Machining shops lose hours while operators carry parts between machines that stand in a row. We build automation lines for such shops and want one standard unit for them: a six-axis robot arm that travels along a floor track and serves machines and pallets on both sides. We expect to sell 60 a year.

The unit works two shifts in a dry hall with metal dust and the odd chip. The customer's fitters will service it. A separate cabinet, already chosen, drives all axes. The gripper needs air and signals on the arm, and several grippers already fit the flange named below.

We are a welding and machining shop and buy our castings. Our largest mill takes work 1.4 m long, and our press brake folds 2 m.

| Need | Target or limit |
|---|---|
| Payload | 10 kg, centre of gravity up to 100 mm ahead of the flange and 50 mm off its axis |
| Reach, first axis to wrist centre | 1,674 mm, as in our line layouts |
| Working heights, flange pointing down, 1.2 m from the track's centre line | 300 to 1,800 mm |
| Directions served | all round the carriage |
| Track travel | at least 2.4 m |
| Track speed | 1 m/s, reached in 0.5 s |
| Return to a taught point | ±0.1 mm |
| Floor space of the track | 4.4 × 0.7 m |
| Mass without cabinet | 1,000 kg |
| Floor | concrete, uneven by 15 mm; drilling allowed |
| Supply from cabinet | 200 V three-phase, 6 kW |
| Tool flange | ISO 9409-1-50-4-M6 |
| Gripper services | 6 bar air, two outputs, two inputs, 24 V |
| Power loss | the loaded arm stays where it is |
| Full-speed run into a track end | no damage |
| Build cost without cabinet | €25,000 |
| Dedicated tooling, once | €30,000 |

# The design

**How high the arm must stand**

With the flange pointing down, the wrist centre is 125 mm above it. At 1.2 m out, the wrist must work from 425 to 1,925 mm above the floor. The shoulder sits 180 mm forward of the first axis and 490 mm above the arm's foot. From there, an upper arm of 725 mm and an elbow-to-wrist line of √(190² + 745²) = 769 mm span 1,494 mm. Together with the offset they give the 1,674 mm reach.

On a flat track with the foot 250 mm up, the top position is √(1,020² + 1,185²) = 1,564 mm from the shoulder, which is out of reach. I raise the foot to 670 mm. The shoulder is then at 1,160 mm, and the two extremes lie 1,257 and 1,275 mm away.

**Moving 400 kg at 1 m/s**

Carriage, arm and load come to about 395 kg by estimate. Reaching 1 m/s in 0.5 s takes 395 × 2 = 790 N. The motor's rotor, taken at 0.0012 kg m², adds 0.0012 × 628 × 10 / 0.03183 = 237 N.

| Track drive | Result |
|---|---|
| Ball screw, 40 mm diameter, 40 mm lead | Needs 1,500 rpm. With 2.4 m free it whirls at about 15.1×10⁷ × 35 / 2,400² = 920 rpm. Out. |
| Toothed belt, 50 mm, taken at 1.5 MN | At the far end, strands of 3 and 4 m give 0.9 mm under 800 N, so the carriage rings after each stop. Out. |
| Rack and pinion | Stiffness doesn't depend on travel. Chosen. |

A 20-tooth pinion on a 10 mm pitch rack moves 200 mm per turn. At 3,000 rpm through 10:1 that is 1 m/s. The gearbox slides on slots, and a jack screw sets 0.04 mm of backlash. At the 3,900 N peak the tooth root sees about 3,900 / (29 × 3.18 × 0.32) = 132 MPa, which is modest for hardened steel.

**Straight rails on a frame longer than the mill**

| Bed | Result |
|---|---|
| One 40 mm plate, 3.3 × 0.5 m | 518 kg before legs and arm, and it doesn't fit the mill. Out. |
| Welded frame, milled whole | Needs outside milling for each of 60 beds a year. Out on cost. |
| Welded frame with loose milled seats | Every milled piece is under 1.2 m. Chosen. |

Two 120 × 120 × 6 tubes weigh about 153 kg. On one side, three drive seats carry a rail and the rack, each against a shoulder milled in the same set-up. Five shorter seats carry the other rail, so the joints are staggered. Keys align the seats and jack screws level them. Then 2 mm of epoxy is poured underneath.

With the arm stretched sideways, one beam carries about 4 kN. Taken as one mid-span load on a simply supported span, it sags 4,000 × 1,790³ / (48 × 210,000 × 5.6×10⁶) = 0.4 mm. That is about 2 mm at the tool. The sag repeats, so taught points absorb it, but points programmed offline need correction.

The whole machine's weight resists tipping with 800 × 9.81 × 0.258 = 2,025 N m about its feet. J2's peak alone is 1,960 N m, so four slotted angles anchor the bed to the floor.

**Seven axes, need against supply**

Link masses are estimates. Rated values are after efficiency and reducer limits.

| Axis | Steady need | Motor × ratio | Rated |
|---|---|---|---|
| Track | 1,027 N, only to accelerate | 4.8 × 10 / 0.03183 = 1,508 N | 1,300 N |
| J1 | acceleration only | 6.4 × 117 = 749 N m | 500 N m |
| J2 | 169 load + 420 links = 589 N m | 6.4 × 153 = 979 | 800 |
| J3 | about 200 N m | 3.2 × 141 = 451 | 380 |
| J4 | about 25 N m | 1.27 × 80 = 102 | 70 |
| J5 | about 25 N m | 0.48 × 80 = 38 | 28 |
| J6 | 5 N m | 0.48 × 50 = 24 | 17 |

J1 and J2 share one servo type, and so do J5 and J6. The J1 to J3 reducers are cycloidal, with main bearings that carry the joint. J4 to J6 use strain wave gears, and J4 adds a crossed-roller bearing for the forearm.

**A full turn at J1, with a hard stop**

The turning lug is 16° wide and the finger that it meets is 12° wide. A fixed finger would end travel at ±166° and leave a blind sector. I put the finger on a slider that swings 16° each way between polyurethane buffers. The stop then comes at ±182°, and the axis works over ±180°.

**Cables through the joints**

J1's motor stands 92 mm off centre and drives through spur gears, which frees the middle for a tube of 44 mm bore. The harness passes J2 and J3 outside, in conduit. It reaches the wrist through a guide tube inside J4's hollow shaft.

A J6 motor in the wrist body would need its wires to cross J5, which swings 300°. I put both wrist motors in the fork instead. J6 is driven by a belt and mitre gears. Their 0.2 mm backlash becomes 0.2 / 15 / 50 × 50 = 0.013 mm at 50 mm off the flange's axis.

On the track, an energy chain gives each of five lines its own room. Air and tool signals end at the elbow's back cover.

**Pieces, materials and processes**

At 60 a year, 13 sand-casting patterns suit the tooling limit better than metal dies. Castings get 1.2° of draft, cored rooms and 3 mm of stock on their main machined faces.

| Pieces | Material | Process |
|---|---|---|
| Beams, legs, decks, end stops | S235 | sawn or laser-cut, welded |
| Rail and drive seats | S235 bar | sawn, milled |
| Side guards, chain trough | S235 sheet | laser-cut, folded; guards in halves for the 2 m brake |
| Carriage plate; riser | S235 | plasma-cut and faced; cut, its top and foot faced, then welded |
| Base, waist plate | cast iron | sand-cast, milled |
| Turret | ductile iron | sand-cast, milled |
| Upper arm, elbow, wrist fork and body, six covers | A356 | sand-cast, milled |
| Forearm tube, J4 hub, nose ring and seal ring, trunnion | 6061-T6 | turned |
| J1 gears | 42CrMo4 | turned, hobbed |
| Shafts, tool flange | C45 | turned |
| J1 stop slider; buffers | S355; polyurethane | flame-cut, milled; milled |
| Lids and hub caps | 5052 | laser-cut |

The forearm tube is 98 mm outside and 84 mm inside. Even J3's full 1,000 N m peak gives only 1,000,000 / 42,500 = 24 MPa in it.

Servos, reducers, rails, racks, bearings, seals, belts and the energy chain are bought.

**Running into the track's end**

Past the working stroke, a switch cuts the drive at 5 mm. A shock absorber meets the stop at 18 mm and a pad follows at 63 mm. The carriage brings ½ × 395 × 1² = 198 J and the rotor ½ × 0.0012 × 314² = 59 J, and 45 mm of absorber stroke takes that at about 5.7 kN. If the switch fails while the motor pushes at its peak, the push adds 3,900 × 0.045 = 176 J. That makes 433 J, taken at about 9.6 kN. An absorber of 33 mm diameter, rated for 330 J, would leave 103 J of it to the pad, so I use one of 45 mm, rated for 680 J. It passes 3.5 mm above the junction box, which the fitter checks by pushing the carriage over it before the track drive goes on, as that motor's brake would hold it.

**Assembly and service**

1. Weld and level the bed, bed the seats in resin, then fit rails and racks. A gauge rack sets the pitch across each rack joint before the dowel holes are reamed.
2. Fit the energy chain, carriage, track drive, riser, end stops and guards.
3. Build the arm upward from its base. The wrist is assembled on a bench.
4. Close the split conduit and glands round the finished harness, then fit the covers.
5. On site, level the bed again, drill the floor through the angles and anchor it.

Inline plugs in the elbow part the wrist harness, so a new J4 belt can pass over it. Either encoder battery can be changed while the other keeps the position.

**Check against the brief**

| Target | Verdict |
|---|---|
| Payload | Met by calculation; J5 has only about 3 N m of rated torque spare |
| Reach | Met, 1,674 mm |
| Working heights | Met, at most 1,275 of 1,494 mm used |
| Directions | Met, ±180° |
| Track travel | Met, 2,660 mm |
| Track speed | 1 m/s met; 0.5 s by calculation, to be tested |
| Return to a taught point | To be tested. Rack and gearbox can lose 0.07 mm, and J1's spur gears 0.06 mm at full reach. J1's reducer adds 0.05 mm there for each 0.1 arcmin of its lost motion, which must be had from its maker and summed before release |
| Floor space | Met, 3.95 m with the chain loop out, 0.60 m over the feet |
| Mass | About 800 kg estimated, to be weighed |
| Uneven floor | Met, the anchor slots allow ±10 mm |
| Supply | 200 V met; 6 kW to be tested, as the motor ratings add up to 7.2 kW. The cabinet's controller must hold the combined draw to 6 kW, which may slow moves of several axes at once; whether it can is still to be asked of the buyer |
| Tool flange | Met, four M6 on a 50 mm circle, 31.5 mm bore, 6 mm pin hole |
| Gripper services | Met at the elbow, three inputs and three outputs; the user leads them past the wrist |
| Power loss | Met by calculation: J2's brake holds 12 × 153 = 1,836 N m, J3's 536, J4's 104, J5's 40 and J6's 25, each above its steady need |
| Track end | To be tested |
| Two shifts, dust and chips | Not shown; the lives of reducers, rails and belts must be worked out from the lines' duty cycle |
| Build cost | Not costed; served by loose seats and shared servos. Parts and castings need quotes before release |
| Tooling | Not costed; served by sand casting. The 13 patterns must be priced too |

Weak spots, all still open:
- The brakes of J4 to J6 sit ahead of their belts, so a torn belt frees that joint under load. The service manual has these belts checked every six months and renewed every two years, and keeps people out from under a raised load. Both intervals are my choice, and no life test backs them yet. The design itself still needs a brake behind each belt.
- The guards cover all but the inner 6 mm of each rail's width, and the rack lies open to falling chips. Both need a cover that isn't in the model yet.
- With the tool bracket fitted, J5 meets the fork before the end of its range. Its limits in the controller must be narrowed while the bracket is on, to an angle not yet worked out.

design.py (build123d, millimetres) builds the pieces and their assembly, and ends with product, the parts list, where each made piece names the folder of its shop programs. Part 1 of 5:

FILE: design.py
"""Six-axis arm (10 kg, reach 1674) on a raised rack-and-pinion floor track."""
import functools
import math
from collections import defaultdict, namedtuple
from contextlib import contextmanager

from build123d import *


# ---------------------------------------------------------------- standards and patterns
PITCH = {3: 0.5, 4: 0.7, 5: 0.8, 6: 1, 8: 1.25, 10: 1.5, 12: 1.75, 16: 2, 20: 2.5}  # ISO 261
CLEAR = {3: 3.4, 4: 4.5, 5: 5.5, 6: 6.6, 8: 9, 10: 11, 12: 13.5, 16: 18}  # ISO 273
CAP_HEAD = {3: 5.5, 4: 7, 5: 8.5, 6: 10, 8: 13, 10: 16, 12: 18, 16: 24}  # ISO 4762
CAP_KEY = {3: 2.5, 4: 3, 5: 4, 6: 5, 8: 6, 10: 8, 12: 10, 16: 14}
BUTTON_HEAD = {3: (5.7, 1.65, 2), 4: (7.6, 2.2, 2.5), 5: (9.5, 2.75, 3), 6: (10.5, 3.3, 4)}  # ISO 7380
NUT = {6: (10, 5.2), 16: (24, 14.8), 20: (30, 18)}  # ISO 4032
WASHER = {5: (5.3, 10, 1), 10: (10.5, 20, 2), 16: (17, 30, 3)}  # ISO 7089
COUNTERBORE = {4: 8, 5: 10, 6: 11, 8: 15, 10: 18}
DRAFT = math.tan(math.radians(1.2))  # on all sand castings
STOCK, RIM_STOCK = 3, 2  # left on cast faces that are machined, and on the rims of covers
HOLD_SINK_D, HOLD_SINK = 15, 4
LEAD_IN = 0.5
SLIP = 0.04  # comes off a pilot or shaft that slides into its seat
PRESS = 0.02
HEAD_MAX, MILLED_PLAY = 100, 0.02  # a seat too wide for the boring head is finish-milled to the middle of H7
H6 = 0.01  # comes off the ground pilot of a motor or reducer
CLAMP_GAP = 0.1  # left under a ring that clamps a bearing
ZERO_W, ZERO_PIN = 8, 6  # with an axis at zero, a gauge key drops into a notch on each side of its joint, or a pin passes two reamed holes
K5, N7 = 0.01, 0.01  # added to a shaft under a bearing, and taken from its seat

# grip: from the joint's face to the head; sink: depth of the counterbore; spins: it turns with a motor
Bolts = namedtuple("Bolts", "points m length grip sink head spins", defaults=(0, "Cap", False))
CENTRE = [(0, 0)]


def polar(r, angle):
    return r * math.cos(math.radians(angle)), r * math.sin(math.radians(angle))


def ring(d, count, start=None):
    """Even places on a circle; half a step off the x axis, unless start is given."""
    return [polar(d / 2, (180 / count if start is None else start) + k * 360 / count) for k in range(count)]


def grid(xs, ys):
    return [(x, y) for x in xs for y in ys]


def both(a):
    return -a, a


def row(count, step):
    return [(k - (count - 1) / 2) * step for k in range(count)]


def facing(way, x=0, y=0, z=0):
    """The plane through a point that looks along +X, -Y and so on."""
    sign = 1 if way[0] == "+" else -1
    return Plane((x, y, z), x_dir=(0, sign, 0) if way[1] == "X" else (1, 0, 0), z_dir=tuple(sign * (a == way[1]) for a in "XYZ"))


def under(plane, depth):
    """The far side of a wall of that depth."""
    return Plane(plane.origin - plane.z_dir * depth, x_dir=plane.x_dir, z_dir=-plane.z_dir)


def disc(d, x=0, y=0):
    """Outlines are lists of circles (x, y, r) that tangents join, anticlockwise; r is negative in a hollow."""
    return [(x, y, d / 2)]


def oblong(x0, x1, y0, y1, r):
    return [(x0 + r, y0 + r, r), (x1 - r, y0 + r, r), (x1 - r, y1 - r, r), (x0 + r, y1 - r, r)]


def corners(*points):
    """The outline of a polygon whose corners (x, y, r) are rounded."""
    circles = []
    for before, (x, y, r), after in zip(points[-1:] + points[:-1], points, points[1:] + points[:1]):
        a, b = ((Vector(*p[:2]) - Vector(x, y)).normalized() for p in (before, after))
        centre = Vector(x, y) + (a + b) * (r / abs(a.cross(b).Z))
        circles.append((centre.X, centre.Y, math.copysign(r, -a.cross(b).Z)))
    return circles


def inset(circles, by):
    return [(x, y, r - by) for x, y, r in circles]


# ---------------------------------------------------------------- axes
SHOULDER_X, SHOULDER_Z = 180, 490
UPPER_ARM = 725
ELBOW_Z = 190
FOREARM = 745
FLANGE_X = 125
ARM_Y, ARM_Z = 170, 670  # the middle of the arm's foot
POSE = {"J1": -30, "J2": -14.5, "J3": 1.5, "J4": 0, "J5": -8, "J6": 0}
RANGE = {"J1": (-180, 180), "J2": (-105, 155), "J3": (-85, 160), "J4": (-200, 200), "J5": (-150, 150), "J6": (-455, 455)}  # J3 counts from square to the upper arm, and together with J2 covers -170 to 240 from level
# J1, J2 and J3 meet a stop 1.5 to 3 degrees past each end; the controller alone ends the travel of the wrist's axes
STROKE = 2660  # at its near end the chain's loop stands 140 out of the bed

# ---------------------------------------------------------------- bought drives
Servo = namedtuple("Servo", "name square circle m pilot pilot_h flange shaft shaft_l stator brake encoder rotor grams")
SERVO_TRACK = Servo("AC servo motor 1.5 kW 200 V 4.8 N m 3000 rpm, 24 V brake 8 N m, absolute encoder", 130, 145, 8, 110, 5, 12, 22, 40, 100, 38, 27, 66, 7100)
SERVO_130 = Servo("AC servo motor 2 kW 200 V 6.4 N m 5000 rpm, 24 V brake 12 N m, absolute encoder", 130, 145, 8, 110, 5, 12, 22, 40, 110, 38, 27, 66, 8400)
SERVO_80 = Servo("AC servo motor 1 kW 200 V 3.2 N m 5000 rpm, 24 V brake 3.8 N m, absolute encoder", 80, 90, 5, 70, 3, 8, 19, 35, 95, 35, 25, 42, 3600)
SERVO_60 = Servo("AC servo motor 400 W 200 V 1.27 N m 6000 rpm, 24 V brake 1.3 N m, absolute encoder", 60, 70, 4, 50, 3, 7, 14, 30, 68, 32, 22, 30, 1700)
SERVO_40 = Servo("AC servo motor 150 W 200 V 0.48 N m 6000 rpm, 24 V brake 0.5 N m, absolute encoder", 40, 46, 3, 30, 2.5, 6, 8, 22, 62, 30, 18, 19, 750)
KEY_W, KEY_UP, FLAT = 6, 2.5, 0.8  # DIN 6885 on shafts of 19 and 22; a flat on the smaller ones
SHAFT_SHOULDER = 11  # from a servo's flange; the 130 mm servos are ordered with a shaft shorter than the usual 55

# z = 0 is the input side of the flange, and the output face lies at z = out
Reducer = namedtuple("Reducer", "name flange thick pilot back nose nose_l core out case_bolts out_bolts grams")
J1_REDUCER = Reducer("hollow cycloidal reducer 500 N m, 32.5:1, with angular-contact main bearings", 222, 22, 182, 8, 180, 52, 150, 60,
                     Bolts(ring(204, 8), 10, 40, 22), Bolts(ring(120, 12), 10, 35, 17), 14600)
J2_REDUCER = Reducer("cycloidal reducer 800 N m, 153:1, with angular-contact main bearings", 189, 24, 160, 15, 160, 45, 140, 52,
                     Bolts(ring(175, 12), 8, 40, 24), Bolts([p for k, p in enumerate(ring(108, 16, 0)) if k % 4], 10, 35, 20), 9300)
J3_REDUCER = Reducer("cycloidal reducer 410 N m, 141:1, with angular-contact main bearings", 159, 20, 130, 19, 130, 38, 112, 45,
                     Bolts(ring(145, 12), 6, 35, 20), Bolts(ring(86, 8), 8, 30, 16), 6300)
J4_REDUCER = Reducer("hollow strain wave reducer size 25, 80:1, component set", 85, 10, 67, 3, 62, 23.5, 48, 26,  # its nose is the flexspline's cup
                     Bolts(ring(75, 12, 0), 4, 20, 10), Bolts(ring(36, 8), 6, 20, 11), 520)
J5_REDUCER = Reducer("strain wave reducer size 20, 80:1, with crossed-roller bearing and input shaft", 93, 12, 64, 2, 72, 34, 56, 37,
                     Bolts(ring(82, 8), 5, 20, 12), Bolts(ring(32, 8), 5, 16, 7), 1100)
J6_REDUCER = Reducer("strain wave reducer size 17, 50:1, with crossed-roller bearing", 79, 14, 48, 3, 63, 34, 34, 37,
                     Bolts(ring(71, 6), 4, 25, 14), Bolts(ring(22, 6), 4, 16, 8), 680)
RATIO = {"track": 10, "J1": 32.5, "J2": 153, "J3": 141, "J4": 80, "J5": 80, "J6": 50}
GEAR_STEM = 25  # of an input gear, beyond the servo's shaft
GEAR_SCREW = Bolts(CENTRE, 6, 40, GEAR_STEM, spins=True)
GREASE_PLUG = Bolts(CENTRE, 10, 10, 0)  # an inlet before and an outlet behind the reducers of J1 to J4 and the mitre gears; plugs and the flanges of reducers and motors take liquid gasket
SEAL_W, SEAL_RIM, SEAL_BACK, SEAL_LEAD = 8, 10, 2, 1.5  # the lip seals on the cycloidal reducers' noses; SEAL_BACK: from the nose's end
HUB_RING_T = 5
WASHER_D, WASHER_T = 32, 3
WASHER_SCREW = Bolts(CENTRE, 6, 16, WASHER_T, spins=True)
BELT_PITCH, BELT_W, BELT_T, BELT_CORD, PULLEY_W = 5, 9, 1.7, 0.57, 13  # HTD 5M
SET_SCREWS = (0, 90)  # round a hub, from the shaft's flat

# ---------------------------------------------------------------- bed
BED_L, BED_W, BED_TOP = 3700, 500, 500
BEAM, BEAM_WALL, BEAM_R, BEAM_X, BEAM_Z = 120, 6, 12, 188, 295
BEAM_TOP, BEAM_IN = BEAM_Z + BEAM / 2, BEAM_X - BEAM / 2
LEG_T, LEG_DEEP, LEG_HALF, LEG_Z, LEG_KNEE, LEG_EAR, LEG_LEAN = 10, 120, 290, 100, 200, 335, 14
LEG_YS = row(3, (BED_L - LEG_DEEP) / 2)
LEG_GAP = LEG_DEEP - 2 * LEG_T
LEG_SIDE_T, LEG_NOTCH_W, LEG_NOTCH_H = 5, 32, 70
BEAM_L = BED_L - 2 * LEG_T
SOLE_T, FOOT_X = 20, 258
ANGLE_X, ANGLE_W, ANGLE_H, ANGLE_TOE, ANGLE_T, ANGLE_R, ANGLE_SLOT = 210, 140, 155, 110, 10, 16, 20  # floor angles at both ends of the bed
ANGLE_BOLTS = Bolts(grid(row(3, 44), [130]), 10, 25, ANGLE_T + 2)
ANCHOR_M, ANCHOR_OUT = 16, 60  # from the bed's end, where a hammer drill stands upright
FLOOR_Z = 327  # top of the decks and cross members
DECK_L = LEG_DEEP - LEG_T
CROSS, CROSS_WALL, CROSS_R, CROSS_YS = 60, 5, 8, (-1400, -935, -470, 470, 935, 1400)
SEAT_L, RAIL_SEAT_L, SEAT_W, SEAT_T, SEAT_LIP = 1200, 720, 50, 20, 5  # the two lengths stagger the joints under the two rails
RAIL_L, BEDDING_T = 3 * SEAT_L, 2
SEAT_Z = BEAM_TOP + BEDDING_T
SEAT_KEY_W, SEAT_KEY_H, SEAT_KEY_L = 10, 8, 50  # DIN 6885 A, across each joint and under the rail
SEAT_JACKS = {length: Bolts(grid(xs, (-7, 18)), 6, 20, 0) for length, xs in ((SEAT_L, both(500) + both(180)), (RAIL_SEAT_L, both(260)))}
DRIVE_SEAT_W, DRIVE_SEAT_H, DRIVE_SEAT_OUT, RACK_LIP = 80, 60, 22, 4  # DRIVE_SEAT_OUT: from the rail's middle to the outer edge
RAIL_W, RAIL_H, RAIL_PITCH, BLOCK_H, BLOCK_W, BLOCK_L = 28, 26, 80, 45, 60, 98  # size 30 profile rail
RAIL_Z = SEAT_Z + SEAT_T
RAIL_BOLTS = Bolts(grid(row(RAIL_L // RAIL_PITCH, RAIL_PITCH), [0]), 8, 25, 14, 12)
BEAM_BOLTS = Bolts([(x + side, 0) for x in row(15, 3 * RAIL_PITCH) for side in both(RAIL_PITCH / 2)], 8, 20, 11, 9)  # under the rail, between its screws
RACK_PITCH, RACK_H, RACK_X, RACK_Z = 10, 29, -126, 409  # RACK_X: the pitch line
RACK_MODULE = RACK_PITCH / math.pi
RACK_HOLE = 17  # behind the pitch line
RACK_BOLTS = Bolts(grid(row(8, 150), [0]), 8, 35, 20, 9)
RACK_BACKLASH, J1_BACKLASH, MITRE_BACKLASH, FELT_BACKLASH = 0.04, 0.08, 0.2, 0.3  # of a pair; each of its members gives half
GUARD_T, GUARD_R, GUARD_W, GUARD_H, GUARD_LIP, GUARD_NOTCH = 2, 2, 70, 265, 15, 378
GUARD_L = BED_L / 2 - 0.5
GUARD_SCREW_YS = (200, 680, 1160, 1640)  # from the bed's middle
GUARD_BOLTS = Bolts(grid([BEAM_Z - (BED_TOP - GUARD_H)], GUARD_SCREW_YS), 6, 10, GUARD_T, head="Button")
TROUGH_T, TROUGH_W, TROUGH_H, TROUGH_END = 3, 93, 22, -200
CHAIN_X = 80
CLINCH_HOLE = 8.7  # for the nuts under the chain's fixed end
TROUGH_BOLTS = Bolts(grid([CHAIN_X], CROSS_YS[:3]), 5, 8, TROUGH_T, head="Button")
STOP_X, STOP_W, STOP_H, STOP_T, STOP_BACK = -24, 85, 140, 10, 12
STOP_FOOT_W, STOP_FOOT_L, GUSSET_T, GUSSET_H, GUSSET_L, GUSSET_X = 112, 98, 6, 108, 70, 30
STOP_BOLTS = Bolts(grid(both(44), [32]) + grid(both(13), [82]), 10, 20, STOP_T)
STOP_RIB_D, STOP_RIB_L = 20, 50
BUFFER_L, BUFFER_Z = 25, 460
BUFFER_BOLTS = Bolts(grid(both(15), [0]), 6, 16, 7, BUFFER_L - 7)
SWITCH_X, SWITCH_H, SWITCH_YS = -60, 20, (CROSS_YS[0], CROSS_YS[3], CROSS_YS[5])  # overtravel, home, overtravel; only the cam passes within 50 of their faces
SWITCH_BOLTS, SWITCH_FACE, SWITCH_GAP = Bolts(grid(both(15), [0]), 5, 25, SWITCH_H), -25, 5  # SWITCH_FACE: from the screws to the middle of the sensing face
SWITCH_SOCKET = (0, 36, SWITCH_H / 2)
P_CLIP_X, P_CLIP_EYE, P_CLIP_SCREW = -20, facing("+Y", -10, 0, 3.5), Bolts(CENTRE, 4, 8, 2.5)
P_CLIP_YS = sorted([0, *CROSS_YS[1:-1]])
JUNCTION, JUNCTION_W, JUNCTION_L, JUNCTION_H = Pos(44, 255, BEAM_Z - BEAM / 2), 160, 80, 160  # on a shelf under the beams
JUNCTION_BULKHEADS = {"power": (52, 109), "signal": (-6, 109)}  # x, z of the upright size 10 B housings, on both sides
JUNCTION_SOCKETS = {"air": (-44, 148, 12), "encoder": (-67, 136, 12), "motor": (-57, 102, 23), "home": (-62, 62, 12), "limit": (-52, 30, 12)}  # x, z, size
SHELF_L, SHELF_T = 100, 6
JUNCTION_BOLTS = Bolts(grid(both(60), both(25)), 6, 12, SHELF_T, head="Button")

# ---------------------------------------------------------------- carriage
CARRIAGE_Y, CARRIAGE_L, CARRIAGE_W, CARRIAGE_T, SPACER_T = 20, 820, 450, 25, 23
CARRIAGE_TOP = RAIL_Z + BLOCK_H + SPACER_T + CARRIAGE_T
BLOCKS = grid(both(BEAM_X), [CARRIAGE_Y + y for y in both(300)])
BLOCK_BOLTS = Bolts(grid(both(20), both(20)), 8, 45, 36, 12)
PINION_TEETH, PINION_W, FELT_TEETH, FELT_W = 20, 34, 17, 25
DRIVE_X, DRIVE_Y = RACK_X + RACK_MODULE * PINION_TEETH / 2, -125
FELT_X, FELT_Y = RACK_X + RACK_MODULE * FELT_TEETH / 2, 392
GEARBOX_H, GEARBOX_PILOT, GEARBOX_SPIGOT, GEARBOX_DROP = 125, 90, 18, 29
GEARBOX_BOLTS = Bolts(grid(both(57), both(57)), 8, 25, 12)
MESH_TRAVEL = 1.5  # the gearbox slides so far each way on its slots, to set the pinion in the rack
GEARBOX_FLANGE, JACK_L, JACK_W, JACK_H, JACK_Z, JACK_GAP = 140, 60, 16, 16, 7, 4
JACK_X = DRIVE_X + GEARBOX_FLANGE / 2 + JACK_GAP + JACK_W / 2
JACK_BOLTS, JACK_SCREW = Bolts(grid(both(20), [0]), 8, 30, JACK_H), Bolts(CENTRE, 6, 30, 0)
# Past each end of the stroke: the overtravel switch trips at 5, the shock absorber meets the stop at 18 and the carriage its pad at 63.
CAM_L, CAM_W, CAM_H = 150, 30, CARRIAGE_TOP - CARRIAGE_T - FLOOR_Z - SWITCH_H - SWITCH_GAP
SHOCK_D, SHOCK_L, SHOCK_STROKE, SHOCK_ROD, SHOCK_DROP, SHOCK_FRONT = 45, 120, 50, 75, 24, 405  # SHOCK_FRONT: of its body, from the carriage's middle
SHOCK_BOLTS = Bolts(grid(both(31), (-38, -98)), 8, 25, 12)
CAM_BOLTS = Bolts(grid(both(45), [0]), 6, 30, 18, 7)
RISER_W, RISER_L, RISER_WALL, RISER_PLATE = 320, 300, 10, 20
RISER_H = ARM_Z - CARRIAGE_TOP - 2 * RISER_PLATE
RISER_TOP_HALF, RISER_TAIL = 200, 430
RISER_BOLTS = Bolts(grid(row(3, 80), both(174)), 12, 40, RISER_PLATE)
POST, POST_WALL, POST_R, POST_Y, POST_PLATE, POST_PLATE_L = 80, 4, 8, -305, 8, 150
CHAIN_PITCH, CHAIN_H, CHAIN_W, CHAIN_SIDE, CHAIN_LINKS, CHAIN_BEND, CHAIN_PIN = 85, 76, 80, 10, 23, 32, 20
CHAIN_START, CHAIN_END = (-385, FLOOR_Z + TROUGH_T + CHAIN_H / 2), (-405, 710)
CHAIN_TAIL = POST_Y - CHAIN_END[0]  # from an end's pivot to the middle of its screws
POST_H = CHAIN_END[1] - CHAIN_H / 2 - CARRIAGE_TOP - 2 * POST_PLATE
POST_BOLTS = Bolts(grid(both(60), both(25)), 8, 20, POST_PLATE)
CHAIN_BOLTS = Bolts(grid(both(20), both(56)), 6, 12, 5, head="Button")
CHAIN_FREE = (14, 22, 23)
CHAIN_GRIP, CHAIN_DIVIDERS, CHAIN_WEB = 70, (-14, 5.5), 2  # from an end's pivot to its cable clamp; two dividers and a shelf part each link's room in six
# Each line has its own room in the links and its own bore in both clamps: diameter, x, and height toward the outside of the bend
LINES = {"power": (21, 18, 15), "signal": (15, -4.5, 15), "motor": (13, -22.5, 15), "encoder": (6, -22.5, -8), "air": (6, 12, -8)}
COMB_T, COMB_H, COMB_REACH, COMB_PITCH, COMB_NECK, COMB_DROP = 3, 32, 38, 25, 25, 22  # COMB_NECK: from the wall to the ties; COMB_DROP: its top, under the middle of the riser's window
COMB_BOLTS = Bolts(grid([-22], both(95)), 6, 12, COMB_T, head="Button")
COMB_TEETH = {"power": (2, 2), "signal": (0, -2), "air": (1, 0)}  # on the front and the rear comb, counted along x

# ---------------------------------------------------------------- arm base; x forward, y left
BASE_D, BASE_BORE, BASE_H, BASE_FOOT, BASE_FOOT_T = 375, 348, 254, 380, 22
BASE_BOLTS = Bolts(grid(both(140), both(170)) + grid(both(170), both(140)), 16, 45, 23, 2)  # on washers
BASE_DOWELS, DOWEL_D, DOWEL_L = [(168, 168), (-168, -168)], 8, 20
J1_OUTPUT_Z = 135
J1_SEAT_Z = J1_OUTPUT_Z + J1_REDUCER.out
DECK_UNDER = facing("-Z", z=J1_OUTPUT_Z - J1_REDUCER.out_bolts.grip)
BOX_X, BOX_HALF, BOX_H, BOX_RIB_H = -250, 123, 225, 246
PANEL, PANEL_T = facing("-X", BOX_X), 4
PANEL_BOLTS = Bolts(grid(both(110), (35, 115, 195)), 5, 12, PANEL_T)
SOCKETS = grid(both(50), [72])  # power and signals
SOCKET_BOLTS, SOCKET_WINDOW = Bolts(grid(both(41.5), both(16)), 4, 8, 4), oblong(-33, 33, -18, 18, 2)  # heavy-duty housing 10 B
BOX_WALL_X, DECK_TOP = -BASE_BORE / 2 - 11, DECK_UNDER.origin.Z + 10
# J1's stop: a lug under the waist plate takes a slider along a groove in the base, and drives it against a buffer. Angles count from the base's rear
STOP_R, GROOVE_W, GROOVE_PLAY, GROOVE_END, GROOVE_WALL, GROOVE_TOP, KERB_TOP = 150, 42, 1.5, 82, 15, 185, 150
GROOVE_FLOOR, GROOVE_RIB_R, GROOVE_RIB_W, GROOVE_RIB_END = Plane((0, 0, DECK_TOP + 3.6), x_dir=(-1, 0, 0)), 147, 19, 77
LUG_HALF, FINGER_HALF, SLIDER_HALF, SLIDER_H, SLIDER_LIFT = 8, 6, 20, 100, 0.5  # SLIDER_LIFT: between its shoulders and the lug, which holds it down
SLIDER_SWING = RANGE["J1"][1] + 2 - 180 + LUG_HALF + FINGER_HALF
TONGUE_W, TONGUE_H, TONGUE_PLAY = 20, 8, 0.3  # under the slider; it runs in a milled slot
CUSHION_H, CUSHION_HALF = 50, (GROOVE_END - SLIDER_SWING - SLIDER_HALF) / 2
CUSHION_PIN, CUSHION_PIN_ANGLE, CUSHION_THREAD = 8, 15, Bolts(CENTRE, 6, 11, 0)  # a shoulder screw keeps each buffer, so far from its middle
BASE_EARTH, BED_EARTH, EARTH_SCREW = facing("-X", BOX_WALL_X, 30, 150), facing("+Z", -100, JUNCTION.position.Y + 20, JUNCTION.position.Z), Bolts(CENTRE, 5, 10, 1)  # on a toothed ring terminal
PANEL_EARTH, PANEL_AIR, BULKHEAD_D, BULKHEAD_IN, UNION_OUT = (-80, 32), (0, 35), 14, 16, 12
HOOD_OUT, HOOD_DROP, HOOD_TOP, SOCKET_IN = 55, 48, 108, 14
SIDE_ENTRY, TOP_ENTRY = facing("-Y", 0, -HOOD_DROP, HOOD_OUT), facing("+Z", z=HOOD_TOP)  # where the cable leaves a hood
BOARD_AT, BOARD_L, BOARD_W, BOARD_T, STANDOFF = (0, 160), 80, 50, 1.6, 8
BOARD_BOLTS = Bolts(grid(both(35), both(20)), 3, 6, BOARD_T)
CELLS, CELL_D, CELL_L, CELL_Z = grid(both(72), [135]), 17, 50, 11
CLIP_BOLTS = Bolts(grid(both(15.5), [0]), 3, 6, 3)
HATCH_MID, HATCH_SPAN, HATCH_T, HATCH_Z = -45, 82, 2, (27, 250)
HATCH_R, HATCH = 187, Rot(0, 0, HATCH_MID) * Pos(2, 0, 0) * Rot(0, -1.45, 0)  # it leans with the casting's draft
HATCH_SCREW = Bolts(CENTRE, 5, 12, HATCH_T, head="Button")
TUBE_D, TUBE_BORE, TUBE_FLANGE, TUBE_FLANGE_T = 50, 44, 98, 8
TUBE_BOLTS = Bolts(ring(80, 4), 4, 16, TUBE_FLANGE_T)
TIE_T, TIE_W, TIE_FOOT, TIE_H, J1_TIE_H, TIE_NOTCH = 2, 22, 30, 32, 67, 10
MAST_H, MAST_T = 180, 4  # the mast on the waist plate gives the harness its length along J1
TIE_BOLTS = Bolts(grid([0], both(5.5)), 4, 8, TIE_T)
TIE_REACH, J1_TIE_X, TIE_PAD = 24, 41, 2.5  # TIE_REACH: from a tie bracket's screws to its padded face

# ---------------------------------------------------------------- turret
WAIST_Z, WAIST_D, WAIST_T = 256, 342, 23
J1_MODULE, J1_PINION, J1_WHEEL, J1_WHEEL_W, J1_PINION_W = 2, 20, 72, 20, 30
J1_MOTOR = facing("+Z", -J1_MODULE * (J1_PINION + J1_WHEEL) / 2, 0, WAIST_Z)
J1_WHEEL_Z, J1_WHEEL_BORE = 213, 62
WHEEL_BOLTS = Bolts(ring(78, 6), 5, 20, 14, 6, spins=True)
DISC_D, DISC_T = 400, 18
RELIEF_X, CAST_GAP = 156, 4  # the table is notched where the upper arm passes at the end of its forward swing
TURRET_BOLTS = Bolts([polar(160, a) for b in (58, 78, 104, 130) for a in both(b)], 10, 35, DISC_T)
TURRET_DOWELS = grid([0], both(158))
JOINT_Y = -86  # where the J2 and J3 reducers seat
BARREL_D, TURRET_BACK = 232, -25
J2_SEAT, J2_MOTOR, J2_RIM = (facing(way, SHOULDER_X, y, SHOULDER_Z) for way, y in (("-Y", JOINT_Y), ("+Y", -47), ("+Y", 45)))
CAP_Y, COVER_WALL = 135, 4
J2_COVER = [(0, 0, 114), (-32, 108, 60)]
J2_SCOOP, J2_SCOOP_R = (45, 108, 120), 48  # the hollow where its lobe leaves the round
J2_COVER_BOLTS = Bolts([polar(104, -5), polar(110, 65), polar(104, -125), (-60, 149)], 5, 16, 6)
HOOD_BACK, HOOD_HALF, HOOD_LUG, HOOD_BEAD_W, HOOD_BEAD_H = -170, 79.5, 39, 28, 5
HOOD_FACE, HOOD_FOOT = facing("-X", TURRET_BACK), WAIST_Z + DISC_T + 8  # the slit under the hood airs the J1 motor
HOOD_BOLTS = Bolts(grid(both(88), (308, 362)), 5, 16, 6)
J2_BUFFER = facing("-Y", 110, JOINT_Y, 342)
TURRET_GLAND = facing("-Y", 60, JOINT_Y, 330)
GLAND_HOLE, GLAND_L = 30, 22
GLAND_BOLTS = Bolts(grid(both(22), [0]), 4, 12, 5)
StopPin = namedtuple("StopPin", "d length shank sunk")
JOINT_PIN, PIN_BOSS, PIN_TIGHT = StopPin(36, 36, 30, 40), 50, 0.03

# ---------------------------------------------------------------- upper arm; x from J2 to J3
ARM_PARTING, ARM_INNER, ARM_OUTER, ARM_LEAN, HUB_Y = -135, -102, -186, 1.5, JOINT_Y - 2
ELBOW_HUB_D, ARM_WAIST, ARM_WAIST_X, ARM_SWEEP = 188, 78, 450, 1800
ARM_PROFILE = [(0, 0, BARREL_D / 2), (ARM_WAIST_X, -ARM_WAIST - ARM_SWEEP, -ARM_SWEEP), (UPPER_ARM, 0, ELBOW_HUB_D / 2), (ARM_WAIST_X, ARM_WAIST + ARM_SWEEP, -ARM_SWEEP)]
ARM_SIDE = Plane((0, ARM_OUTER, 0), x_dir=(*polar(1, ARM_LEAN), 0), z_dir=(*polar(1, ARM_LEAN - 90), 0))
ARM_WINDOWS, ARM_WINDOW_D, LID_T = (220, 375, 530), 76, 3
LID_BOLTS = Bolts(grid((172, 375, 578), both(47)), 5, 12, LID_T, head="Button")
CLAMP_XS, CLAMP_H, CONDUIT_D = (297, 453), 36, 27
CLAMP_BOLTS = Bolts(grid([0], both(20)), 5, 40, 30, 9)
J2_CAP, J2_CAP_D = facing("-Y", 0, -180), 164
J3_CAP, J3_CAP_D = facing("-Y", UPPER_ARM, -161), 138
J2_CAP_BOLTS, J3_CAP_BOLTS = (Bolts(ring(d - 14, 4), 4, 10, LID_T, head="Button") for d in (J2_CAP_D, J3_CAP_D))

# ---------------------------------------------------------------- elbow and forearm; x along the forearm
ELBOW_D, ELBOW_HALF, ELBOW_TOP, ELBOW_FLOOR, ELBOW_TAIL, ELBOW_WALL = 196, 72, 261, 92, -140, 7
J3_SEAT, J3_MOTOR, J3_RIM = facing("-Y", y=JOINT_Y), facing("+Y", y=-36), facing("+Y", y=76)
J3_COVER_BOLTS = Bolts(ring(176, 4, 0), 5, 16, 6)
J3_BUFFER, ELBOW_GLAND = facing("-Y", 79, JOINT_Y, 103), facing("-Y", 35, -ELBOW_HALF - 2, 222)
NOSE_X, NOSE_D, NOSE_L = 125, 140, 53
J4_SEAT, ELBOW_BACK, J4_LEDGE = facing("+X", NOSE_X, 0, ELBOW_Z), facing("-X", -115, 0, ELBOW_Z), facing("-X", -50, 0, ELBOW_Z)
NOSE_BOLTS = Bolts(ring(98, 8, 0), 6, 20, 10)
ROLLER_BORE, ROLLER_D, ROLLER_W, ROLLER_X = 80, 120, 16, 154  # J4's crossed-roller bearing: static moment 2060 N m, against 720 at J3's peak torque
SEAL_RING_BOLTS, ROLLER_BOLTS = Bolts(ring(131, 12), 4, 16, 6), Bolts(ring(72, 12), 4, 16, 4)
SERVICE_L, SERVICE_W, SERVICE_BOLTS = 104, 68, Bolts(grid(both(46), both(22)), 4, 10, 2, head="Button")  # lids over the plugs of the J4, J5 and J6 motors
SERVICE_WINDOW, ELBOW_LID = oblong(-40, 40, -25, 25, 10), facing("-Y", 50, -ELBOW_HALF, 163)
TOOL_PANEL, TOOL_AIR, TOOL_SOCKET = facing("-X", ELBOW_TAIL, 0, ELBOW_Z), (8, 40), (34, 40)
BACK_BOLTS = Bolts(grid(both(62), (-62, 38)), 4, 12, 4)
J4_PLATE_T, J4_CENTRES, J4_PULLEY = 10, 50, 26
J4_PLATE_BOLTS = Bolts(grid(both(43), (-68, -22)), 5, 20, J4_PLATE_T)
J4_PLATE_DOWELS, J4_IN_LINE = grid(both(43), [-45]), 0.02  # they centre the shaft's rear bearing; J4_IN_LINE: the position tolerance of their holes
SLIDE_T, SLIDE_TRAVEL, SLIDE_BOLTS = 6, 4, Bolts(grid(both(29), both(12)), 5, 16, J4_PLATE_T + 1)  # the motor slides so far each way to fit and tension the belt
J4_MOTOR_BOLTS = Bolts(ring(SERVO_60.circle, 4), SERVO_60.m, 12, SERVO_60.flange)
J4_RETAINER_BOLTS = Bolts(grid(both(21), both(19.5)), 3, 8, 2, head="Button")
J4_BEARING, J4_FRONT_X = (6805, 25, 37, 7), 113  # two on the drive shaft; the front one floats
J4_TIE = (-38, 3)
J4_PORT_DEEP, J4_PORT_ANGLE, J4_PORT_R, J4_PORT_D = 8.5, 165, 27, 5.5  # the grease inlet passes between the screws, and opens behind the wave generator
J4_SHAFT_D, J4_SHAFT_BORE, J4_SHAFT_X = 25, 20, (-78, 139)
GUIDE_D, GUIDE_COLLAR, GUIDE_BORE, GUIDE_X, GUIDE_LEAD, GUIDE_CHROME = 15, 16, 13, -84, 2, 0.01  # GUIDE_LEAD: the cone that passes the seal's lip
GUIDE_BEARING, GUIDE_SEAL_W = (6702, GUIDE_D, 21, 4, "thin sealed ball bearing"), 3  # in like seats at the rear and the front end of the drive shaft
HUB_X, HUB_NECK, HUB_FLANGE, TUBE_X, FORK_X = ROLLER_X + ROLLER_W, 95, 121, 191, 474
FOREARM_D, FOREARM_BORE, FOREARM_FLANGE, FOREARM_PILOT = 98, 84, 124, 90
FOREARM_BOLTS = Bolts(ring(112, 8), 5, 20, 10)
CLOCK_R, CLOCK_D, CLOCK_L = 56, 5, 12  # a dowel clocks each flange of the forearm

# ---------------------------------------------------------------- wrist; about the wrist's centre
FORK_HALF, FORK_GAP, FORK_H, FORK_END_D, FORK_BELLY = 62, 46, 46, 108, -122
FORK_BACK = facing("-X", FORK_X - FOREARM)
FORK_LEFT, FORK_RIGHT = facing("+Y", y=FORK_HALF), facing("-Y", y=-FORK_HALF)
J5_MOTOR_X, J6_MOTOR_X, WRIST_PULLEY, PULLEY_Y = -150, -195, 18, 70.5
MOTOR_PLATE_T, TRAY_H, RIDGE_H = 4, 14, 27
MOTOR_PLATE_BOLTS = Bolts(grid(both(12), both(28)), 4, 12, MOTOR_PLATE_T)
J5_COVER_BOLTS, J6_COVER_BOLTS = (Bolts(grid((-62, -114), both(36)) + [(x - 31, 0)], 4, 12, 4) for x in (J5_MOTOR_X, J6_MOTOR_X))
FORK_TIE_X = 32
FORK_LID = Plane((-176, 0, FORK_H), x_dir=(0, 1, 0), z_dir=(0, 0, 1))
J5_FLANGE_Y, BODY_HALF, BODY_FRONT = 66, 44, 68
J6_SEAT = facing("+X", BODY_FRONT)
BODY_PLUG, BODY_PLUG_SCREW = facing("+Y", 52, BODY_HALF, 28), Bolts(CENTRE, 6, 6, 0)  # closes the tapped hole for a mastering gauge
TRUNNION_D, TRUNNION_PILOT, TRUNNION_OUT = 60, 42, 65
TRUNNION_FLOAT, RETAINER_T = 0.15, 2  # the trunnion lines itself up in its bearing before its screws are tightened
TRUNNION_BOLTS = Bolts(ring(51, 4), 4, 30, TRUNNION_OUT - BODY_HALF + RETAINER_T)
SLEEVE_D, SLEEVE_IN = 36, 34
BEARING_STATIONS, SPRING_H, SLEEVE_GAP = (37, 58), 1, 0.3  # of the 6900 bearings on both bevel shafts, from the wrist's centre; a wave spring preloads each pair
MITRE_MODULE, MITRE_TEETH, MITRE_BACK, MITRE_SCREW, MITRE_SHIM = 1.5, 20, 30, 25, 0.3
SHAFT_TIP = 13
WAVE_END, WAVE_WEB = 19.4, 3.4  # a wave generator's front, from its reducer's flange, and the web that closes the bore of J6's
WAVE_SCREW = Bolts(CENTRE, 3, 10, BODY_FRONT + WAVE_END - PULLEY_Y - PULLEY_W, spins=True)  # clamps it to its shaft's shoulder with 3 kN, against 64 N of thrust
CAP_SQUARE_L, CAP_L, CAP_D = 24, 46, 72
CAP_BOLTS = Bolts(grid(both(34), both(34)), 4, 25, 17, 7)
FLANGE_D, FLANGE_T, FLANGE_NECK, FLANGE_BORE, FLANGE_PIN = 63, 9, 40, 31.5, (0, 25)  # ISO 9409-1-50-4-M6
TOOL_T = 4
TOOL_BOLTS = Bolts(ring(50, 4), 6, 12, TOOL_T, head="Button")

YELLOW, BLUE, ORANGE, BLACK = "#e2de10 paint", "#15124a paint", "#e8a800 paint", "#121214 paint"
S235, A356, AL6061, AL5052 = "mild steel S235", "aluminium A356", "aluminium 6061-T6", "aluminium 5052-H32"

# ================================================================ features
PIECES, MAKERS, FEATURES = {}, {}, defaultdict(list)  # by the piece's name; the machine programs are written from FEATURES
building = []


def piece(name, make, **entry):
    """Enters a piece in the parts list."""
    @functools.cache
    def build():
        building.append(name)
        part = make()
        building.pop()
        return part
    build.piece = name
    PIECES.setdefault(name, entry)
    return MAKERS.setdefault(name, build)


def made(name, material, finish):
    return lambda make: piece(name, make, folder=name.lower().replace(" ", "_"), material=material, finish=finish)


def bought(name, sold_as, finish="steel", **more):
    return lambda make: piece(name, make, bought=sold_as, finish=finish, **more)


def note(kind, **sizes):
    FEATURES[building[-1]].append(dict(kind=kind, **sizes))


def arcs(circles):
    """For each circle of an outline: its centre and radius, and the bearings at which the tangents come and go."""
    normals = [math.atan2(b[1] - a[1], b[0] - a[0]) - math.acos((a[2] - b[2]) / math.dist(a[:2], b[:2])) for a, b in zip(circles, circles[1:] + circles[:1])]
    return [(x, y, r, come, come + (go - come) % math.tau - math.tau * (r < 0)) for (x, y, r), come, go in zip(circles, normals[-1:] + normals[:-1], normals)]


def outline(circles, z=0):
    if len(circles) == 1:
        return Wire.make_circle(circles[0][2], Plane((*circles[0][:2], z), x_dir=(1, 0, 0)))
    spots = [[Vector(x + r * math.cos(a), y + r * math.sin(a), z) for a in (come, (come + go) / 2, go)] for x, y, r, come, go in arcs(circles)]
    return Wire([edge for a, b in zip(spots, spots[1:] + spots[:1]) for edge in (Edge.make_three_point_arc(*a), Edge.make_line(a[2], b[0]))])


def prism(plane, circles, z0, z1):
    return plane * Solid.extrude(Face(outline(circles, z0)), (0, 0, z1 - z0))


def drafted(plane, circles, up, down=0, r_up=0, r_down=0, slope=DRAFT):
    """A body that narrows both ways from its parting plane, with rounded end edges."""
    levels = ([-down] if down else []) + [0] + ([up] if up else [])
    body = Solid.make_loft([outline(inset(circles, abs(z) * slope), z) for z in levels], ruled=True)
    for r, end in ((r_up, -1), (r_down, 0)):
        if r:
            body = body.fillet(r, body.faces().sort_by(Axis.Z)[end].edges())
    return plane * body


def block(x0, x1, y0, y1, z0, z1):
    return Solid.make_box(abs(x1 - x0), abs(y1 - y0), abs(z1 - z0), Plane((min(x0, x1), min(y0, y1), min(z0, z1)), x_dir=(1, 0, 0)))


def rod(d, z0, z1, plane=Plane.XY, at=(0, 0)):
    return plane * Solid.make_cylinder(d / 2, abs(z1 - z0), Plane((*at, min(z0, z1)), x_dir=(1, 0, 0)))


def spun(points, plane=Plane.XY):
    """A body of revolution through points (diameter, z)."""
    return plane * Solid.revolve(Face(Wire.make_polygon([(d / 2, 0, z) for d, z in points])), 360, Axis.Z)


def sector(r0, r1, a0, a1):
    """A part of a flat ring."""
    inner, outer = (Edge.make_three_point_arc(*(polar(r, a) for a in (a0, (a0 + a1) / 2, a1))) for r in (r0, r1))
    return Face(Wire([outer, Edge.make_line(outer @ 1, inner @ 1), inner, Edge.make_line(inner @ 0, outer @ 0)]))


def arc_block(r0, r1, a0, a1, z0, z1, plane=Plane.XY):
    return plane * Solid.extrude(Pos(0, 0, z0) * sector(r0, r1, a0, a1), (0, 0, z1 - z0))


def hexagon(across, z0, z1):
    return Solid.extrude(Face(Wire.make_polygon([(*p, z0) for p in ring(across / math.cos(math.pi / 6), 6, 0)])), (0, 0, z1 - z0))


def put_on(*bodies):
    for body in bodies:
        add(body)


def take(*bodies):
    add(list(bodies), mode=Mode.SUBTRACT)


def cast(outside, rooms, prints, cut_back=()):
    """The raw casting: its outside less its cored rooms. The pattern carries the core prints, and the core also fills what is cut back."""
    raw = outside
    for room in [*cut_back, *rooms]:
        raw = raw.cut(room)
    add(raw)
    note("cast", outside=outside, prints=prints, raw=raw)


def fused(first, *more):
    for body in more:
        first = first.fuse(body)
    return first


def sawn(length, w, h, wall=0, r=0, y=0, z=0):
    """A length of flat bar or box section along x."""
    end = facing("+X", -length / 2, y, z)
    if wall:
        add(prism(end, oblong(*both(w / 2), *both(h / 2), r), 0, length))
        take(prism(end, inset(oblong(*both(w / 2), *both(h / 2), r), wall), 0, length))
    else:
        add(block(*both(length / 2), y - w / 2, y + w / 2, z - h / 2, z + h / 2))
    note("saw", length=length, centre=[0, y, z], section=dict(type="box", w=w, h=h, wall=wall, r=r) if wall else dict(type="rect", w=w, h=h))


def turned(outer, inner=()):
    """A turned piece from steps (diameter, from z, to z), listed upward. Every outer corner has its lead-in."""
    def side(steps, way):
        points = []
        for k, (d, z0, z1) in enumerate(steps):
            low, high = (LEAD_IN if not 0 <= n < len(steps) else max(0, min(LEAD_IN, way * (d - steps[n][0]) / 4)) for n in (k - 1, k + 1))
            points += [(d - 2 * way * low, z0), (d, z0 + low)] if low else [(d, z0)]
            points += [(d, z1 - high), (d - 2 * way * high, z1)] if high else [(d, z1)]
        return points
    skin, bore = side(outer, 1), side(inner, -1)
    add(spun(skin + (bore[::-1] or [(0, skin[-1][1]), (0, skin[0][1])])))
    note("turn", outer=skin, inner=bore)


def bend_k(t, r):
    return 0.38 if r <= t else 0.43 if r <= 3 * t else 0.5


def allowance(t, r, angle=90):
    return math.radians(abs(angle)) * (r + bend_k(t, r) * t)


def sheet(flat, t, bends=(), r=0, z=0, base=0):
    """Sheet from its flat sketch, folded along lines parallel to y: bends (x where it begins, angle upward). The leg numbered base stays flat."""
    flat = flat.face()
    note("sheet", flat=flat, t=t, bends=bends, r=r, z=z, base=base)
    whole, size = Solid.extrude(flat, (0, 0, t)), flat.bounding_box()
    strip = lambda x0, x1: (whole & block(x0, x1, size.min.Y - 1, size.max.Y + 1, -1, t + 1)).solids()
    place, start, parts, legs = Pos(0, 0, 0), size.min.X - 1, [], []
    for x, angle in bends:
        legs.append(place)
        parts += [place * leg for leg in strip(start, x)]
        start, axis_z = x + allowance(t, r, angle), t + r if angle > 0 else -r
        for zone in (s.bounding_box() for s in strip(x, start)):
            edge = Face(Wire.make_polygon([(x, zone.min.Y, 0), (x, zone.max.Y, 0), (x, zone.max.Y, t), (x, zone.min.Y, t)]))
            parts.append(place * Solid.revolve(edge, abs(angle), Axis((x, 0, axis_z), (0, -angle, 0))))
        place = place * Pos(x, 0, axis_z) * Rot(0, -angle, 0) * Pos(-start, 0, -axis_z)
    parts += [place * leg for leg in strip(start, size.max.X + 1)]
    put_on(*[part.transform_shape(Matrix((Pos(0, 0, z) * (legs + [place])[base].inverse()).wrapped.Transformation())) for part in parts])


def billet(*sides):
    add(block(*sides))
    note("block", corners=[list(sides[0::2]), list(sides[1::2])])


def contoured(plane, circles, depth, stock):
    """Mills away the stock that stands outside an outline."""
    take(prism(plane, inset(circles, -stock - 1), -depth, 0).cut(prism(plane, circles, -depth, 0)))
    note("contour", plane=plane, circles=circles, depth=depth, stock=stock)


def faced(plane, circles, band=None, stock=STOCK, walled=False):
    """Mills the stock off a face, inside the outline. Metal stands only in a band along it; walled: next to something higher."""
    take(prism(plane, circles, 0, stock + 1))
    note("face", plane=plane, circles=circles, band=band, stock=stock, walled=walled)


def bored(plane, d, depth, was=0, start=0, fit=False):
    """A round seat from start down to depth, opened from the diameter that it was. A fit has a lead-in."""
    d += MILLED_PLAY * (fit and d > HEAD_MAX)
    take(rod(d, -depth, -start, plane))
    if fit:
        take(spun([(0, -start), (0, -start - 2 * LEAD_IN), (d - 2 * LEAD_IN, -start - 2 * LEAD_IN), (d + 2 * LEAD_IN, -start)], plane))
    note("bore", plane=plane, d=d, depth=depth, was=was, start=start, fit=fit)


def drilled(plane, points, d, depth, through=True, flat=False, ream=False, above=0, jig=False):
    take(*[rod(d, -depth - 0.5 * through, above, plane, p) for p in points])
    note("hole", plane=plane, points=points, d=d, depth=depth, through=through, flat=flat, ream=ream, above=above, jig=jig)


def slotted(plane, circles, depth):
    """A narrow pocket, milled in one round at each level."""
    faced(plane.offset(-depth), circles, 1, depth, walled=True)


def swept(plane, r, half, d, stock):
    """One curved track of an end mill."""
    take(arc_block(r - d / 2, r + d / 2, *both(half), 0, stock + 1, plane), *[rod(d, 0, stock + 1, plane, polar(r, a)) for a in both(half)])
    note("sweep", plane=plane, r=r, half=half, d=d, stock=stock)


def zero_notch(plane, r, angle, depth=5, length=16):
    """Runs outward from the radius r through a rim."""
    spots = [(Rot(0, 0, angle) * Pos(x, y)).position for x, y, _ in oblong(r, r + length, *both(ZERO_W / 2), 3)]
    slotted(plane, [(p.X, p.Y, 3) for p in spots[1:] + spots[:1]], depth)


def shifted(bolts, places):
    return bolts._replace(points=[(x + u, y + v) for u, v in places for x, y in bolts.points])


def cleared(plane, bolts, wall=None, jig=False):
    """Clearance holes and their counterbores, from the heads' side."""
    drilled(plane, bolts.points, CLEAR[bolts.m], wall or bolts.grip + bolts.sink, jig=jig)
    if bolts.sink:
        drilled(plane, bolts.points, COUNTERBORE[bolts.m], bolts.sink, through=False, flat=True)


def tapped(plane, bolts, wall=None, jig=False, above=0):
    """Tapped holes for the bolts: blind, or through a wall."""
    m, pitch = bolts.m, PITCH[bolts.m]
    thread = wall or math.ceil(bolts.length - bolts.grip + 1.5 * pitch)
    depth = wall or thread + math.ceil(2 * pitch)
    take(*[rod(m, -thread - 0.5 * bool(wall), above, plane, p) for p in bolts.points])
    if not wall:
        take(*[rod(round(m - pitch, 1), -depth, 0, plane, p) for p in bolts.points])
    note("tap", plane=plane, points=bolts.points, m=m, thread=thread, depth=depth, through=bool(wall), above=above, jig=jig)


def holding_holes(plane, points, wall, sides=1, above=STOCK):
    """They screw the piece to the mill's fixture plate, and are sunk where a cutter passes over them."""
    for p in points:
        face = plane.shift_origin(plane.from_local_coords(p))
        sunk = [face, under(face, wall)][:sides]
        take(rod(CLEAR[6], -wall - above, above, face))
        take(*[spun([(0, above), (HOLD_SINK_D, above), (HOLD_SINK_D, -HOLD_SINK), (0, -HOLD_SINK - 0.3 * HOLD_SINK_D)], side) for side in sunk])
        note("hold", face=face, sunk=sunk, wall=wall, above=above)


def cast_cover(plane, skin, bolts, height, bulkheads=()):
    """A cored shell with a faced rim, and a notch in its side for each screw's head. skin(wall) gives its outside, set in by wall."""
    seat, rim, raw_rim = COUNTERBORE[bolts.m], under(plane, 0), plane.offset(-RIM_STOCK)
    outside, hollow, size = skin(), skin(COVER_WALL), rim.to_local_coords(skin()).bounding_box()
    edge = raw_rim.to_local_coords(outside).faces().sort_by(Axis.Z)[0].outer_wire()
    for x, y in bolts.points:
        out = (edge.closest_points((x, y, 0))[0] - Vector(x, y)).normalized() * 25
        notch = [(x, y, seat / 2 + 0.8), (x + out.X, y + out.Y, seat / 2 + 3)]
        outside = outside.cut(drafted(plane.offset(bolts.grip), notch, height, slope=-DRAFT))
        hollow = hollow.cut(drafted(raw_rim, inset(notch, -COVER_WALL), height + 5, slope=-DRAFT))
    field = oblong(round(size.min.X) - 8, round(size.max.X) + 8, round(size.min.Y) - 8, round(size.max.Y) + 8, 25)
    with BuildPart() as cover:
        cast(outside, [hollow], [drafted(rim.offset(RIM_STOCK), inset(field, 22), 25, slope=0.1)])
        faced(rim, field, stock=RIM_STOCK)
        drilled(rim, [(x, -y) for x, y in bolts.points], CLEAR[bolts.m], bolts.grip)
        if bulkheads:
            drilled(plane.offset(height), bulkheads, BULKHEAD_D + 0.5, COVER_WALL, jig=True)
    return cover.part


def keyway(d, z0, z1):
    take(block(0, d / 2 + KEY_UP + 0.3, *both(KEY_W / 2), z0, z1))
    note("broach", w=KEY_W, to=d / 2 + KEY_UP + 0.3, z0=z0, z1=z1)


def half_tooth(module, teeth, r, backlash):
    """Half the angle, in degrees, that a 20 degree involute tooth fills at radius r."""
    involute, pressure = lambda a: math.tan(a) - a, math.radians(20)
    base = module * teeth / 2 * math.cos(pressure)
    return math.degrees((math.pi / 2 - backlash / 2 / module) / teeth + involute(pressure) - involute(math.acos(min(1, base / r))))


def gear_teeth(module, teeth, z0, z1, backlash):
    """Cuts spur teeth into a blank; a gap lies on +x."""
    root, tip = module * (teeth / 2 - 1.25), module * (teeth / 2 + 1.2)
    foot = max(root, module * teeth / 2 * math.cos(math.radians(20)))
    radii = [foot + (tip - foot) * (k / 5) ** 1.5 for k in range(6)]
    right, left = ([(*polar(r, s * (180 / teeth - half_tooth(module, teeth, r, backlash))), z0) for r in [root] + radii] for s in (-1, 1))
    edges = [Edge.make_spline(right[1:]), Edge.make_line(right[-1], left[-1]), Edge.make_spline(left[1:]), Edge.make_three_point_arc(left[0], (root, 0, z0), right[0])]
    edges += [Edge.make_line(*flank[:2]) for flank in (right, left) if foot > root]
    gap = Solid.extrude(Face(Wire.combine(edges)[0]), (0, 0, z1 - z0))
    take(*[Rot(0, 0, k * 360 / teeth) * gap for k in range(teeth)])
    note("hob", module=module, teeth=teeth, z0=z0, z1=z1, thinned=backlash / 2)

# ================================================================ bed
@made("Long beam", S235, BLUE)
def make_long_beam():
    with BuildPart() as beam:
        sawn(BEAM_L, BEAM, BEAM, BEAM_WALL, BEAM_R)
        tapped(facing("-Y", y=-BEAM / 2), GUARD_BOLTS._replace(points=[(x, 0) for y in GUARD_SCREW_YS for x in both(y)]), BEAM_WALL, jig=True)
        tapped(facing("+Z", z=BEAM / 2), BEAM_BOLTS, BEAM_WALL, jig=True)
    return beam.part


@made("Cross member", S235, BLUE)
def make_cross_member():
    top = facing("+Z", z=CROSS / 2)
    with BuildPart() as member:
        sawn(2 * BEAM_IN, CROSS, CROSS, CROSS_WALL, CROSS_R)
        tapped(top, shifted(SWITCH_BOLTS, [(SWITCH_X, 0)]), CROSS_WALL, jig=True)
        tapped(top, shifted(P_CLIP_SCREW, [(P_CLIP_X, 0)]), CROSS_WALL, jig=True)
        tapped(top, TROUGH_BOLTS._replace(points=[(CHAIN_X, 0)]), CROSS_WALL, jig=True)
    return member.part


def leg_edge(z):
    return LEG_HALF - (z - LEG_KNEE) * math.tan(math.radians(LEG_LEAN)), z


def leg_outline(*top):
    half = [(LEG_HALF, LEG_Z), (LEG_HALF, LEG_KNEE), *top]
    return half + [(-x, z) for x, z in reversed(half)]


@made("End plate", S235, BLUE)
def make_end_plate():
    with BuildSketch() as flat:
        Polygon(*leg_outline(leg_edge(BEAM_TOP), (232, BEAM_TOP), (232, GUARD_NOTCH - 1), (150, GUARD_NOTCH - 1), (BEAM_IN, BEAM_TOP), (BEAM_IN, FLOOR_Z)), align=None)
    with BuildPart() as plate:
        sheet(flat.sketch, LEG_T)
        tapped(facing("+Z", z=LEG_T), shifted(ANGLE_BOLTS, grid(both(ANGLE_X), [0])), LEG_T, jig=True)
    return plate.part


@made("Leg plate", S235, BLUE)
def make_leg_plate():
    with BuildSketch() as flat:
        Polygon(*leg_outline(leg_edge(LEG_EAR), (BEAM_X, LEG_EAR), (BEAM_X, FLOOR_Z - LEG_T)), align=None)
        with Locations(*grid(both(BEAM_X), [BEAM_Z])):
            RectangleRounded(BEAM + 1, BEAM, BEAM_R - 1, mode=Mode.SUBTRACT)  # cradles the beam
        with Locations(*grid(both(LEG_HALF), [LEG_Z + SOLE_T + LEG_NOTCH_H / 2])):
            RectangleRounded(2 * LEG_NOTCH_W, LEG_NOTCH_H, 10, mode=Mode.SUBTRACT)  # leaves the levelling foot's stud in the open
    with BuildPart() as plate:
        sheet(flat.sketch, LEG_T)
    return plate.part


@made("Leg side", S235, BLUE)
def make_leg_side():
    with BuildSketch() as flat:
        Rectangle(LEG_EAR - LEG_KNEE + 4, LEG_GAP, align=(Align.MIN, Align.CENTER))
    with BuildPart() as side:
        sheet(flat.sketch, LEG_SIDE_T)
    return side.part


@made("Leg sole", S235, BLUE)
def make_leg_sole():
    with BuildPart() as sole:
        sawn(2 * LEG_HALF, LEG_GAP, SOLE_T, z=SOLE_T / 2)
        tapped(facing("-Z"), Bolts(grid(both(FOOT_X), [0]), 20, 0, 0), SOLE_T, jig=True)
    return sole.part


def flat_plate(circles, *bolts, windows=()):
    """A flat sketch with its windows and the clearance holes of its screws."""
    holes = [disc(CLEAR[b.m], *p) for b in bolts for p in b.points]
    return Face(outline(circles), [outline(hole) for hole in [*windows, *holes]])


def deck(*patterns):
    with BuildSketch() as flat:
        Rectangle(2 * BEAM_IN, DECK_L)
    with BuildPart() as plate:
        sheet(flat.sketch, LEG_T, z=-LEG_T / 2)
        for bolts in patterns:
            tapped(facing("+Z", z=LEG_T / 2), bolts, LEG_T, jig=True)
    return plate.part


@made("End deck", S235, BLUE)
def make_end_deck():
    return deck(shifted(STOP_BOLTS, [(STOP_X, -LEG_T - DECK_L / 2)]))


@made("Middle deck", S235, BLUE)
def make_middle_deck():
    return deck(shifted(P_CLIP_SCREW, [(P_CLIP_X, 0)]))


@made("Box shelf", S235, BLUE)
def make_box_shelf():
    with BuildPart() as shelf:
        sheet(flat_plate(oblong(*both(BEAM_IN + 35), *both(SHELF_L / 2), 6), shifted(JUNCTION_BOLTS, [(JUNCTION.position.X, 0)])), SHELF_T, z=-SHELF_T)
        tapped(facing("+Z"), shifted(EARTH_SCREW, [(BED_EARTH.origin.X, BED_EARTH.origin.Y - JUNCTION.position.Y)]), SHELF_T, jig=True)
    return shelf.part


@made("Floor angle", S235, BLUE)
def make_floor_angle():
    """Holds the bed down: an emergency stop across the track lifts one corner with up to 6 kN. Its slots let the bed be levelled, then and later. x runs down from its top."""
    bend = ANGLE_H - ANGLE_T - ANGLE_R
    heel = bend + allowance(ANGLE_T, ANGLE_R) - ANGLE_T - ANGLE_R
    slots = [[(ANGLE_H - z + s, y, CLEAR[ANGLE_BOLTS.m] / 2) for s in both(ANGLE_SLOT / 2)] for y, z in ANGLE_BOLTS.points]
    with BuildPart() as angle:
        sheet(flat_plate(oblong(0, heel + ANGLE_TOE, *both(ANGLE_W / 2), 10), windows=[*slots, disc(CLEAR[ANCHOR_M], heel + ANCHOR_OUT)]), ANGLE_T, [(bend, 90)], ANGLE_R)
    return angle.part


def ledge(z, y0, y1, stock, length=SEAT_L):
    """Mills a level along the whole length of a seat."""
    faced(facing("+Z", z=z), oblong(*both(length / 2 + 30), y0, y1, 25 if y1 - y0 > 50 else 20), stock=stock)


def within(bolts, length):
    return bolts._replace(points=[(x, y) for x, y in bolts.points if abs(x) < length / 2])


def seat_holes(length):
    top = facing("+Z", z=SEAT_T)
    tapped(top, within(RAIL_BOLTS, length), SEAT_T)
    tapped(top, SEAT_JACKS[length], SEAT_T)
    drilled(top, within(BEAM_BOLTS, length).points, BEAM_BOLTS.m + 2, SEAT_T)  # wide, to line the seat up on the welded frame
    drilled(top, within(BEAM_BOLTS, length).points, COUNTERBORE[BEAM_BOLTS.m], BEAM_BOLTS.sink, through=False, flat=True)
    for x in both(length / 2):
        slotted(top, oblong(x - SEAT_KEY_L / 2, x + SEAT_KEY_L / 2, *both(SEAT_KEY_W / 2), 4), SEAT_KEY_H + 0.2)


@made("Rail seat", S235, BLUE)
def make_rail_seat():
    with BuildPart() as seat:
        sawn(RAIL_SEAT_L - 1, SEAT_W, SEAT_T + SEAT_LIP, z=(SEAT_T + SEAT_LIP) / 2)
        ledge(SEAT_T, -RAIL_W / 2, SEAT_W / 2 + 12, SEAT_LIP, RAIL_SEAT_L)  # leaves the shoulder that the rail is set against
        seat_holes(RAIL_SEAT_L)
    return seat.part


@made("Drive seat", S235, BLUE)
def make_drive_seat():
    """Carries the master rail and the rack, each against a shoulder; both are milled in one set-up. y runs inward from the rail's middle."""
    pitch_line, high = BEAM_X + RACK_X, RACK_Z - SEAT_Z
    rack_back = pitch_line + RACK_MODULE - RACK_H
    wall, rack_seat = rack_back - RACK_LIP, facing("+Z", 0, pitch_line - RACK_HOLE, high)
    with BuildPart() as seat:
        sawn(SEAT_L - 1, DRIVE_SEAT_W, DRIVE_SEAT_H, y=DRIVE_SEAT_W / 2 - DRIVE_SEAT_OUT, z=DRIVE_SEAT_H / 2)
        ledge(SEAT_T + SEAT_LIP, -DRIVE_SEAT_OUT - 20, wall, DRIVE_SEAT_H - SEAT_T - SEAT_LIP)
        ledge(high, rack_back, rack_back + 51, DRIVE_SEAT_H - high)
        ledge(SEAT_T, -RAIL_W / 2, wall, SEAT_LIP)
        seat_holes(SEAT_L)
        tapped(rack_seat, RACK_BOLTS)
        drilled(rack_seat, CENTRE, DOWEL_D, DOWEL_L / 2 + 2, through=False, ream=True, jig=True)  # at assembly, through the rack
    return seat.part


def side_guard(hand):
    """Half the length of one side. In the flat, x runs up the guard and y along the bed from its middle."""
    corner, foot = GUARD_R + GUARD_T, BED_TOP - GUARD_H
    first = GUARD_H - corner
    second = first + allowance(GUARD_T, GUARD_R) + GUARD_W - 2 * corner
    edge = second + allowance(GUARD_T, GUARD_R) + GUARD_LIP - corner
    start, end = BED_L / 2 - GUARD_L, BED_L / 2
    steps = [(edge, start), (edge, end), (GUARD_NOTCH - foot, end), (GUARD_NOTCH - foot, end - LEG_DEEP - 8), (0, end - LEG_DEEP - 8),
             (0, LEG_DEEP / 2 + 8), (LEG_EAR + 8 - foot, LEG_DEEP / 2 + 8), (LEG_EAR + 8 - foot, start)]  # notched over the legs
    with BuildSketch() as flat:
        Polygon(*[(x, hand * y) for x, y in steps[::hand]], align=None)
        with Locations(*[(x, hand * y) for x, y in GUARD_BOLTS.points]):
            Circle(4, mode=Mode.SUBTRACT)
    with BuildPart() as guard:
        sheet(flat.sketch, GUARD_T, [(first, 90), (second, 90)], GUARD_R)
    return guard.part


@made("Right side guard", S235, BLUE)
def make_right_side_guard():
    return side_guard(1)


@made("Left side guard", S235, BLUE)
def make_left_side_guard():
    return side_guard(-1)
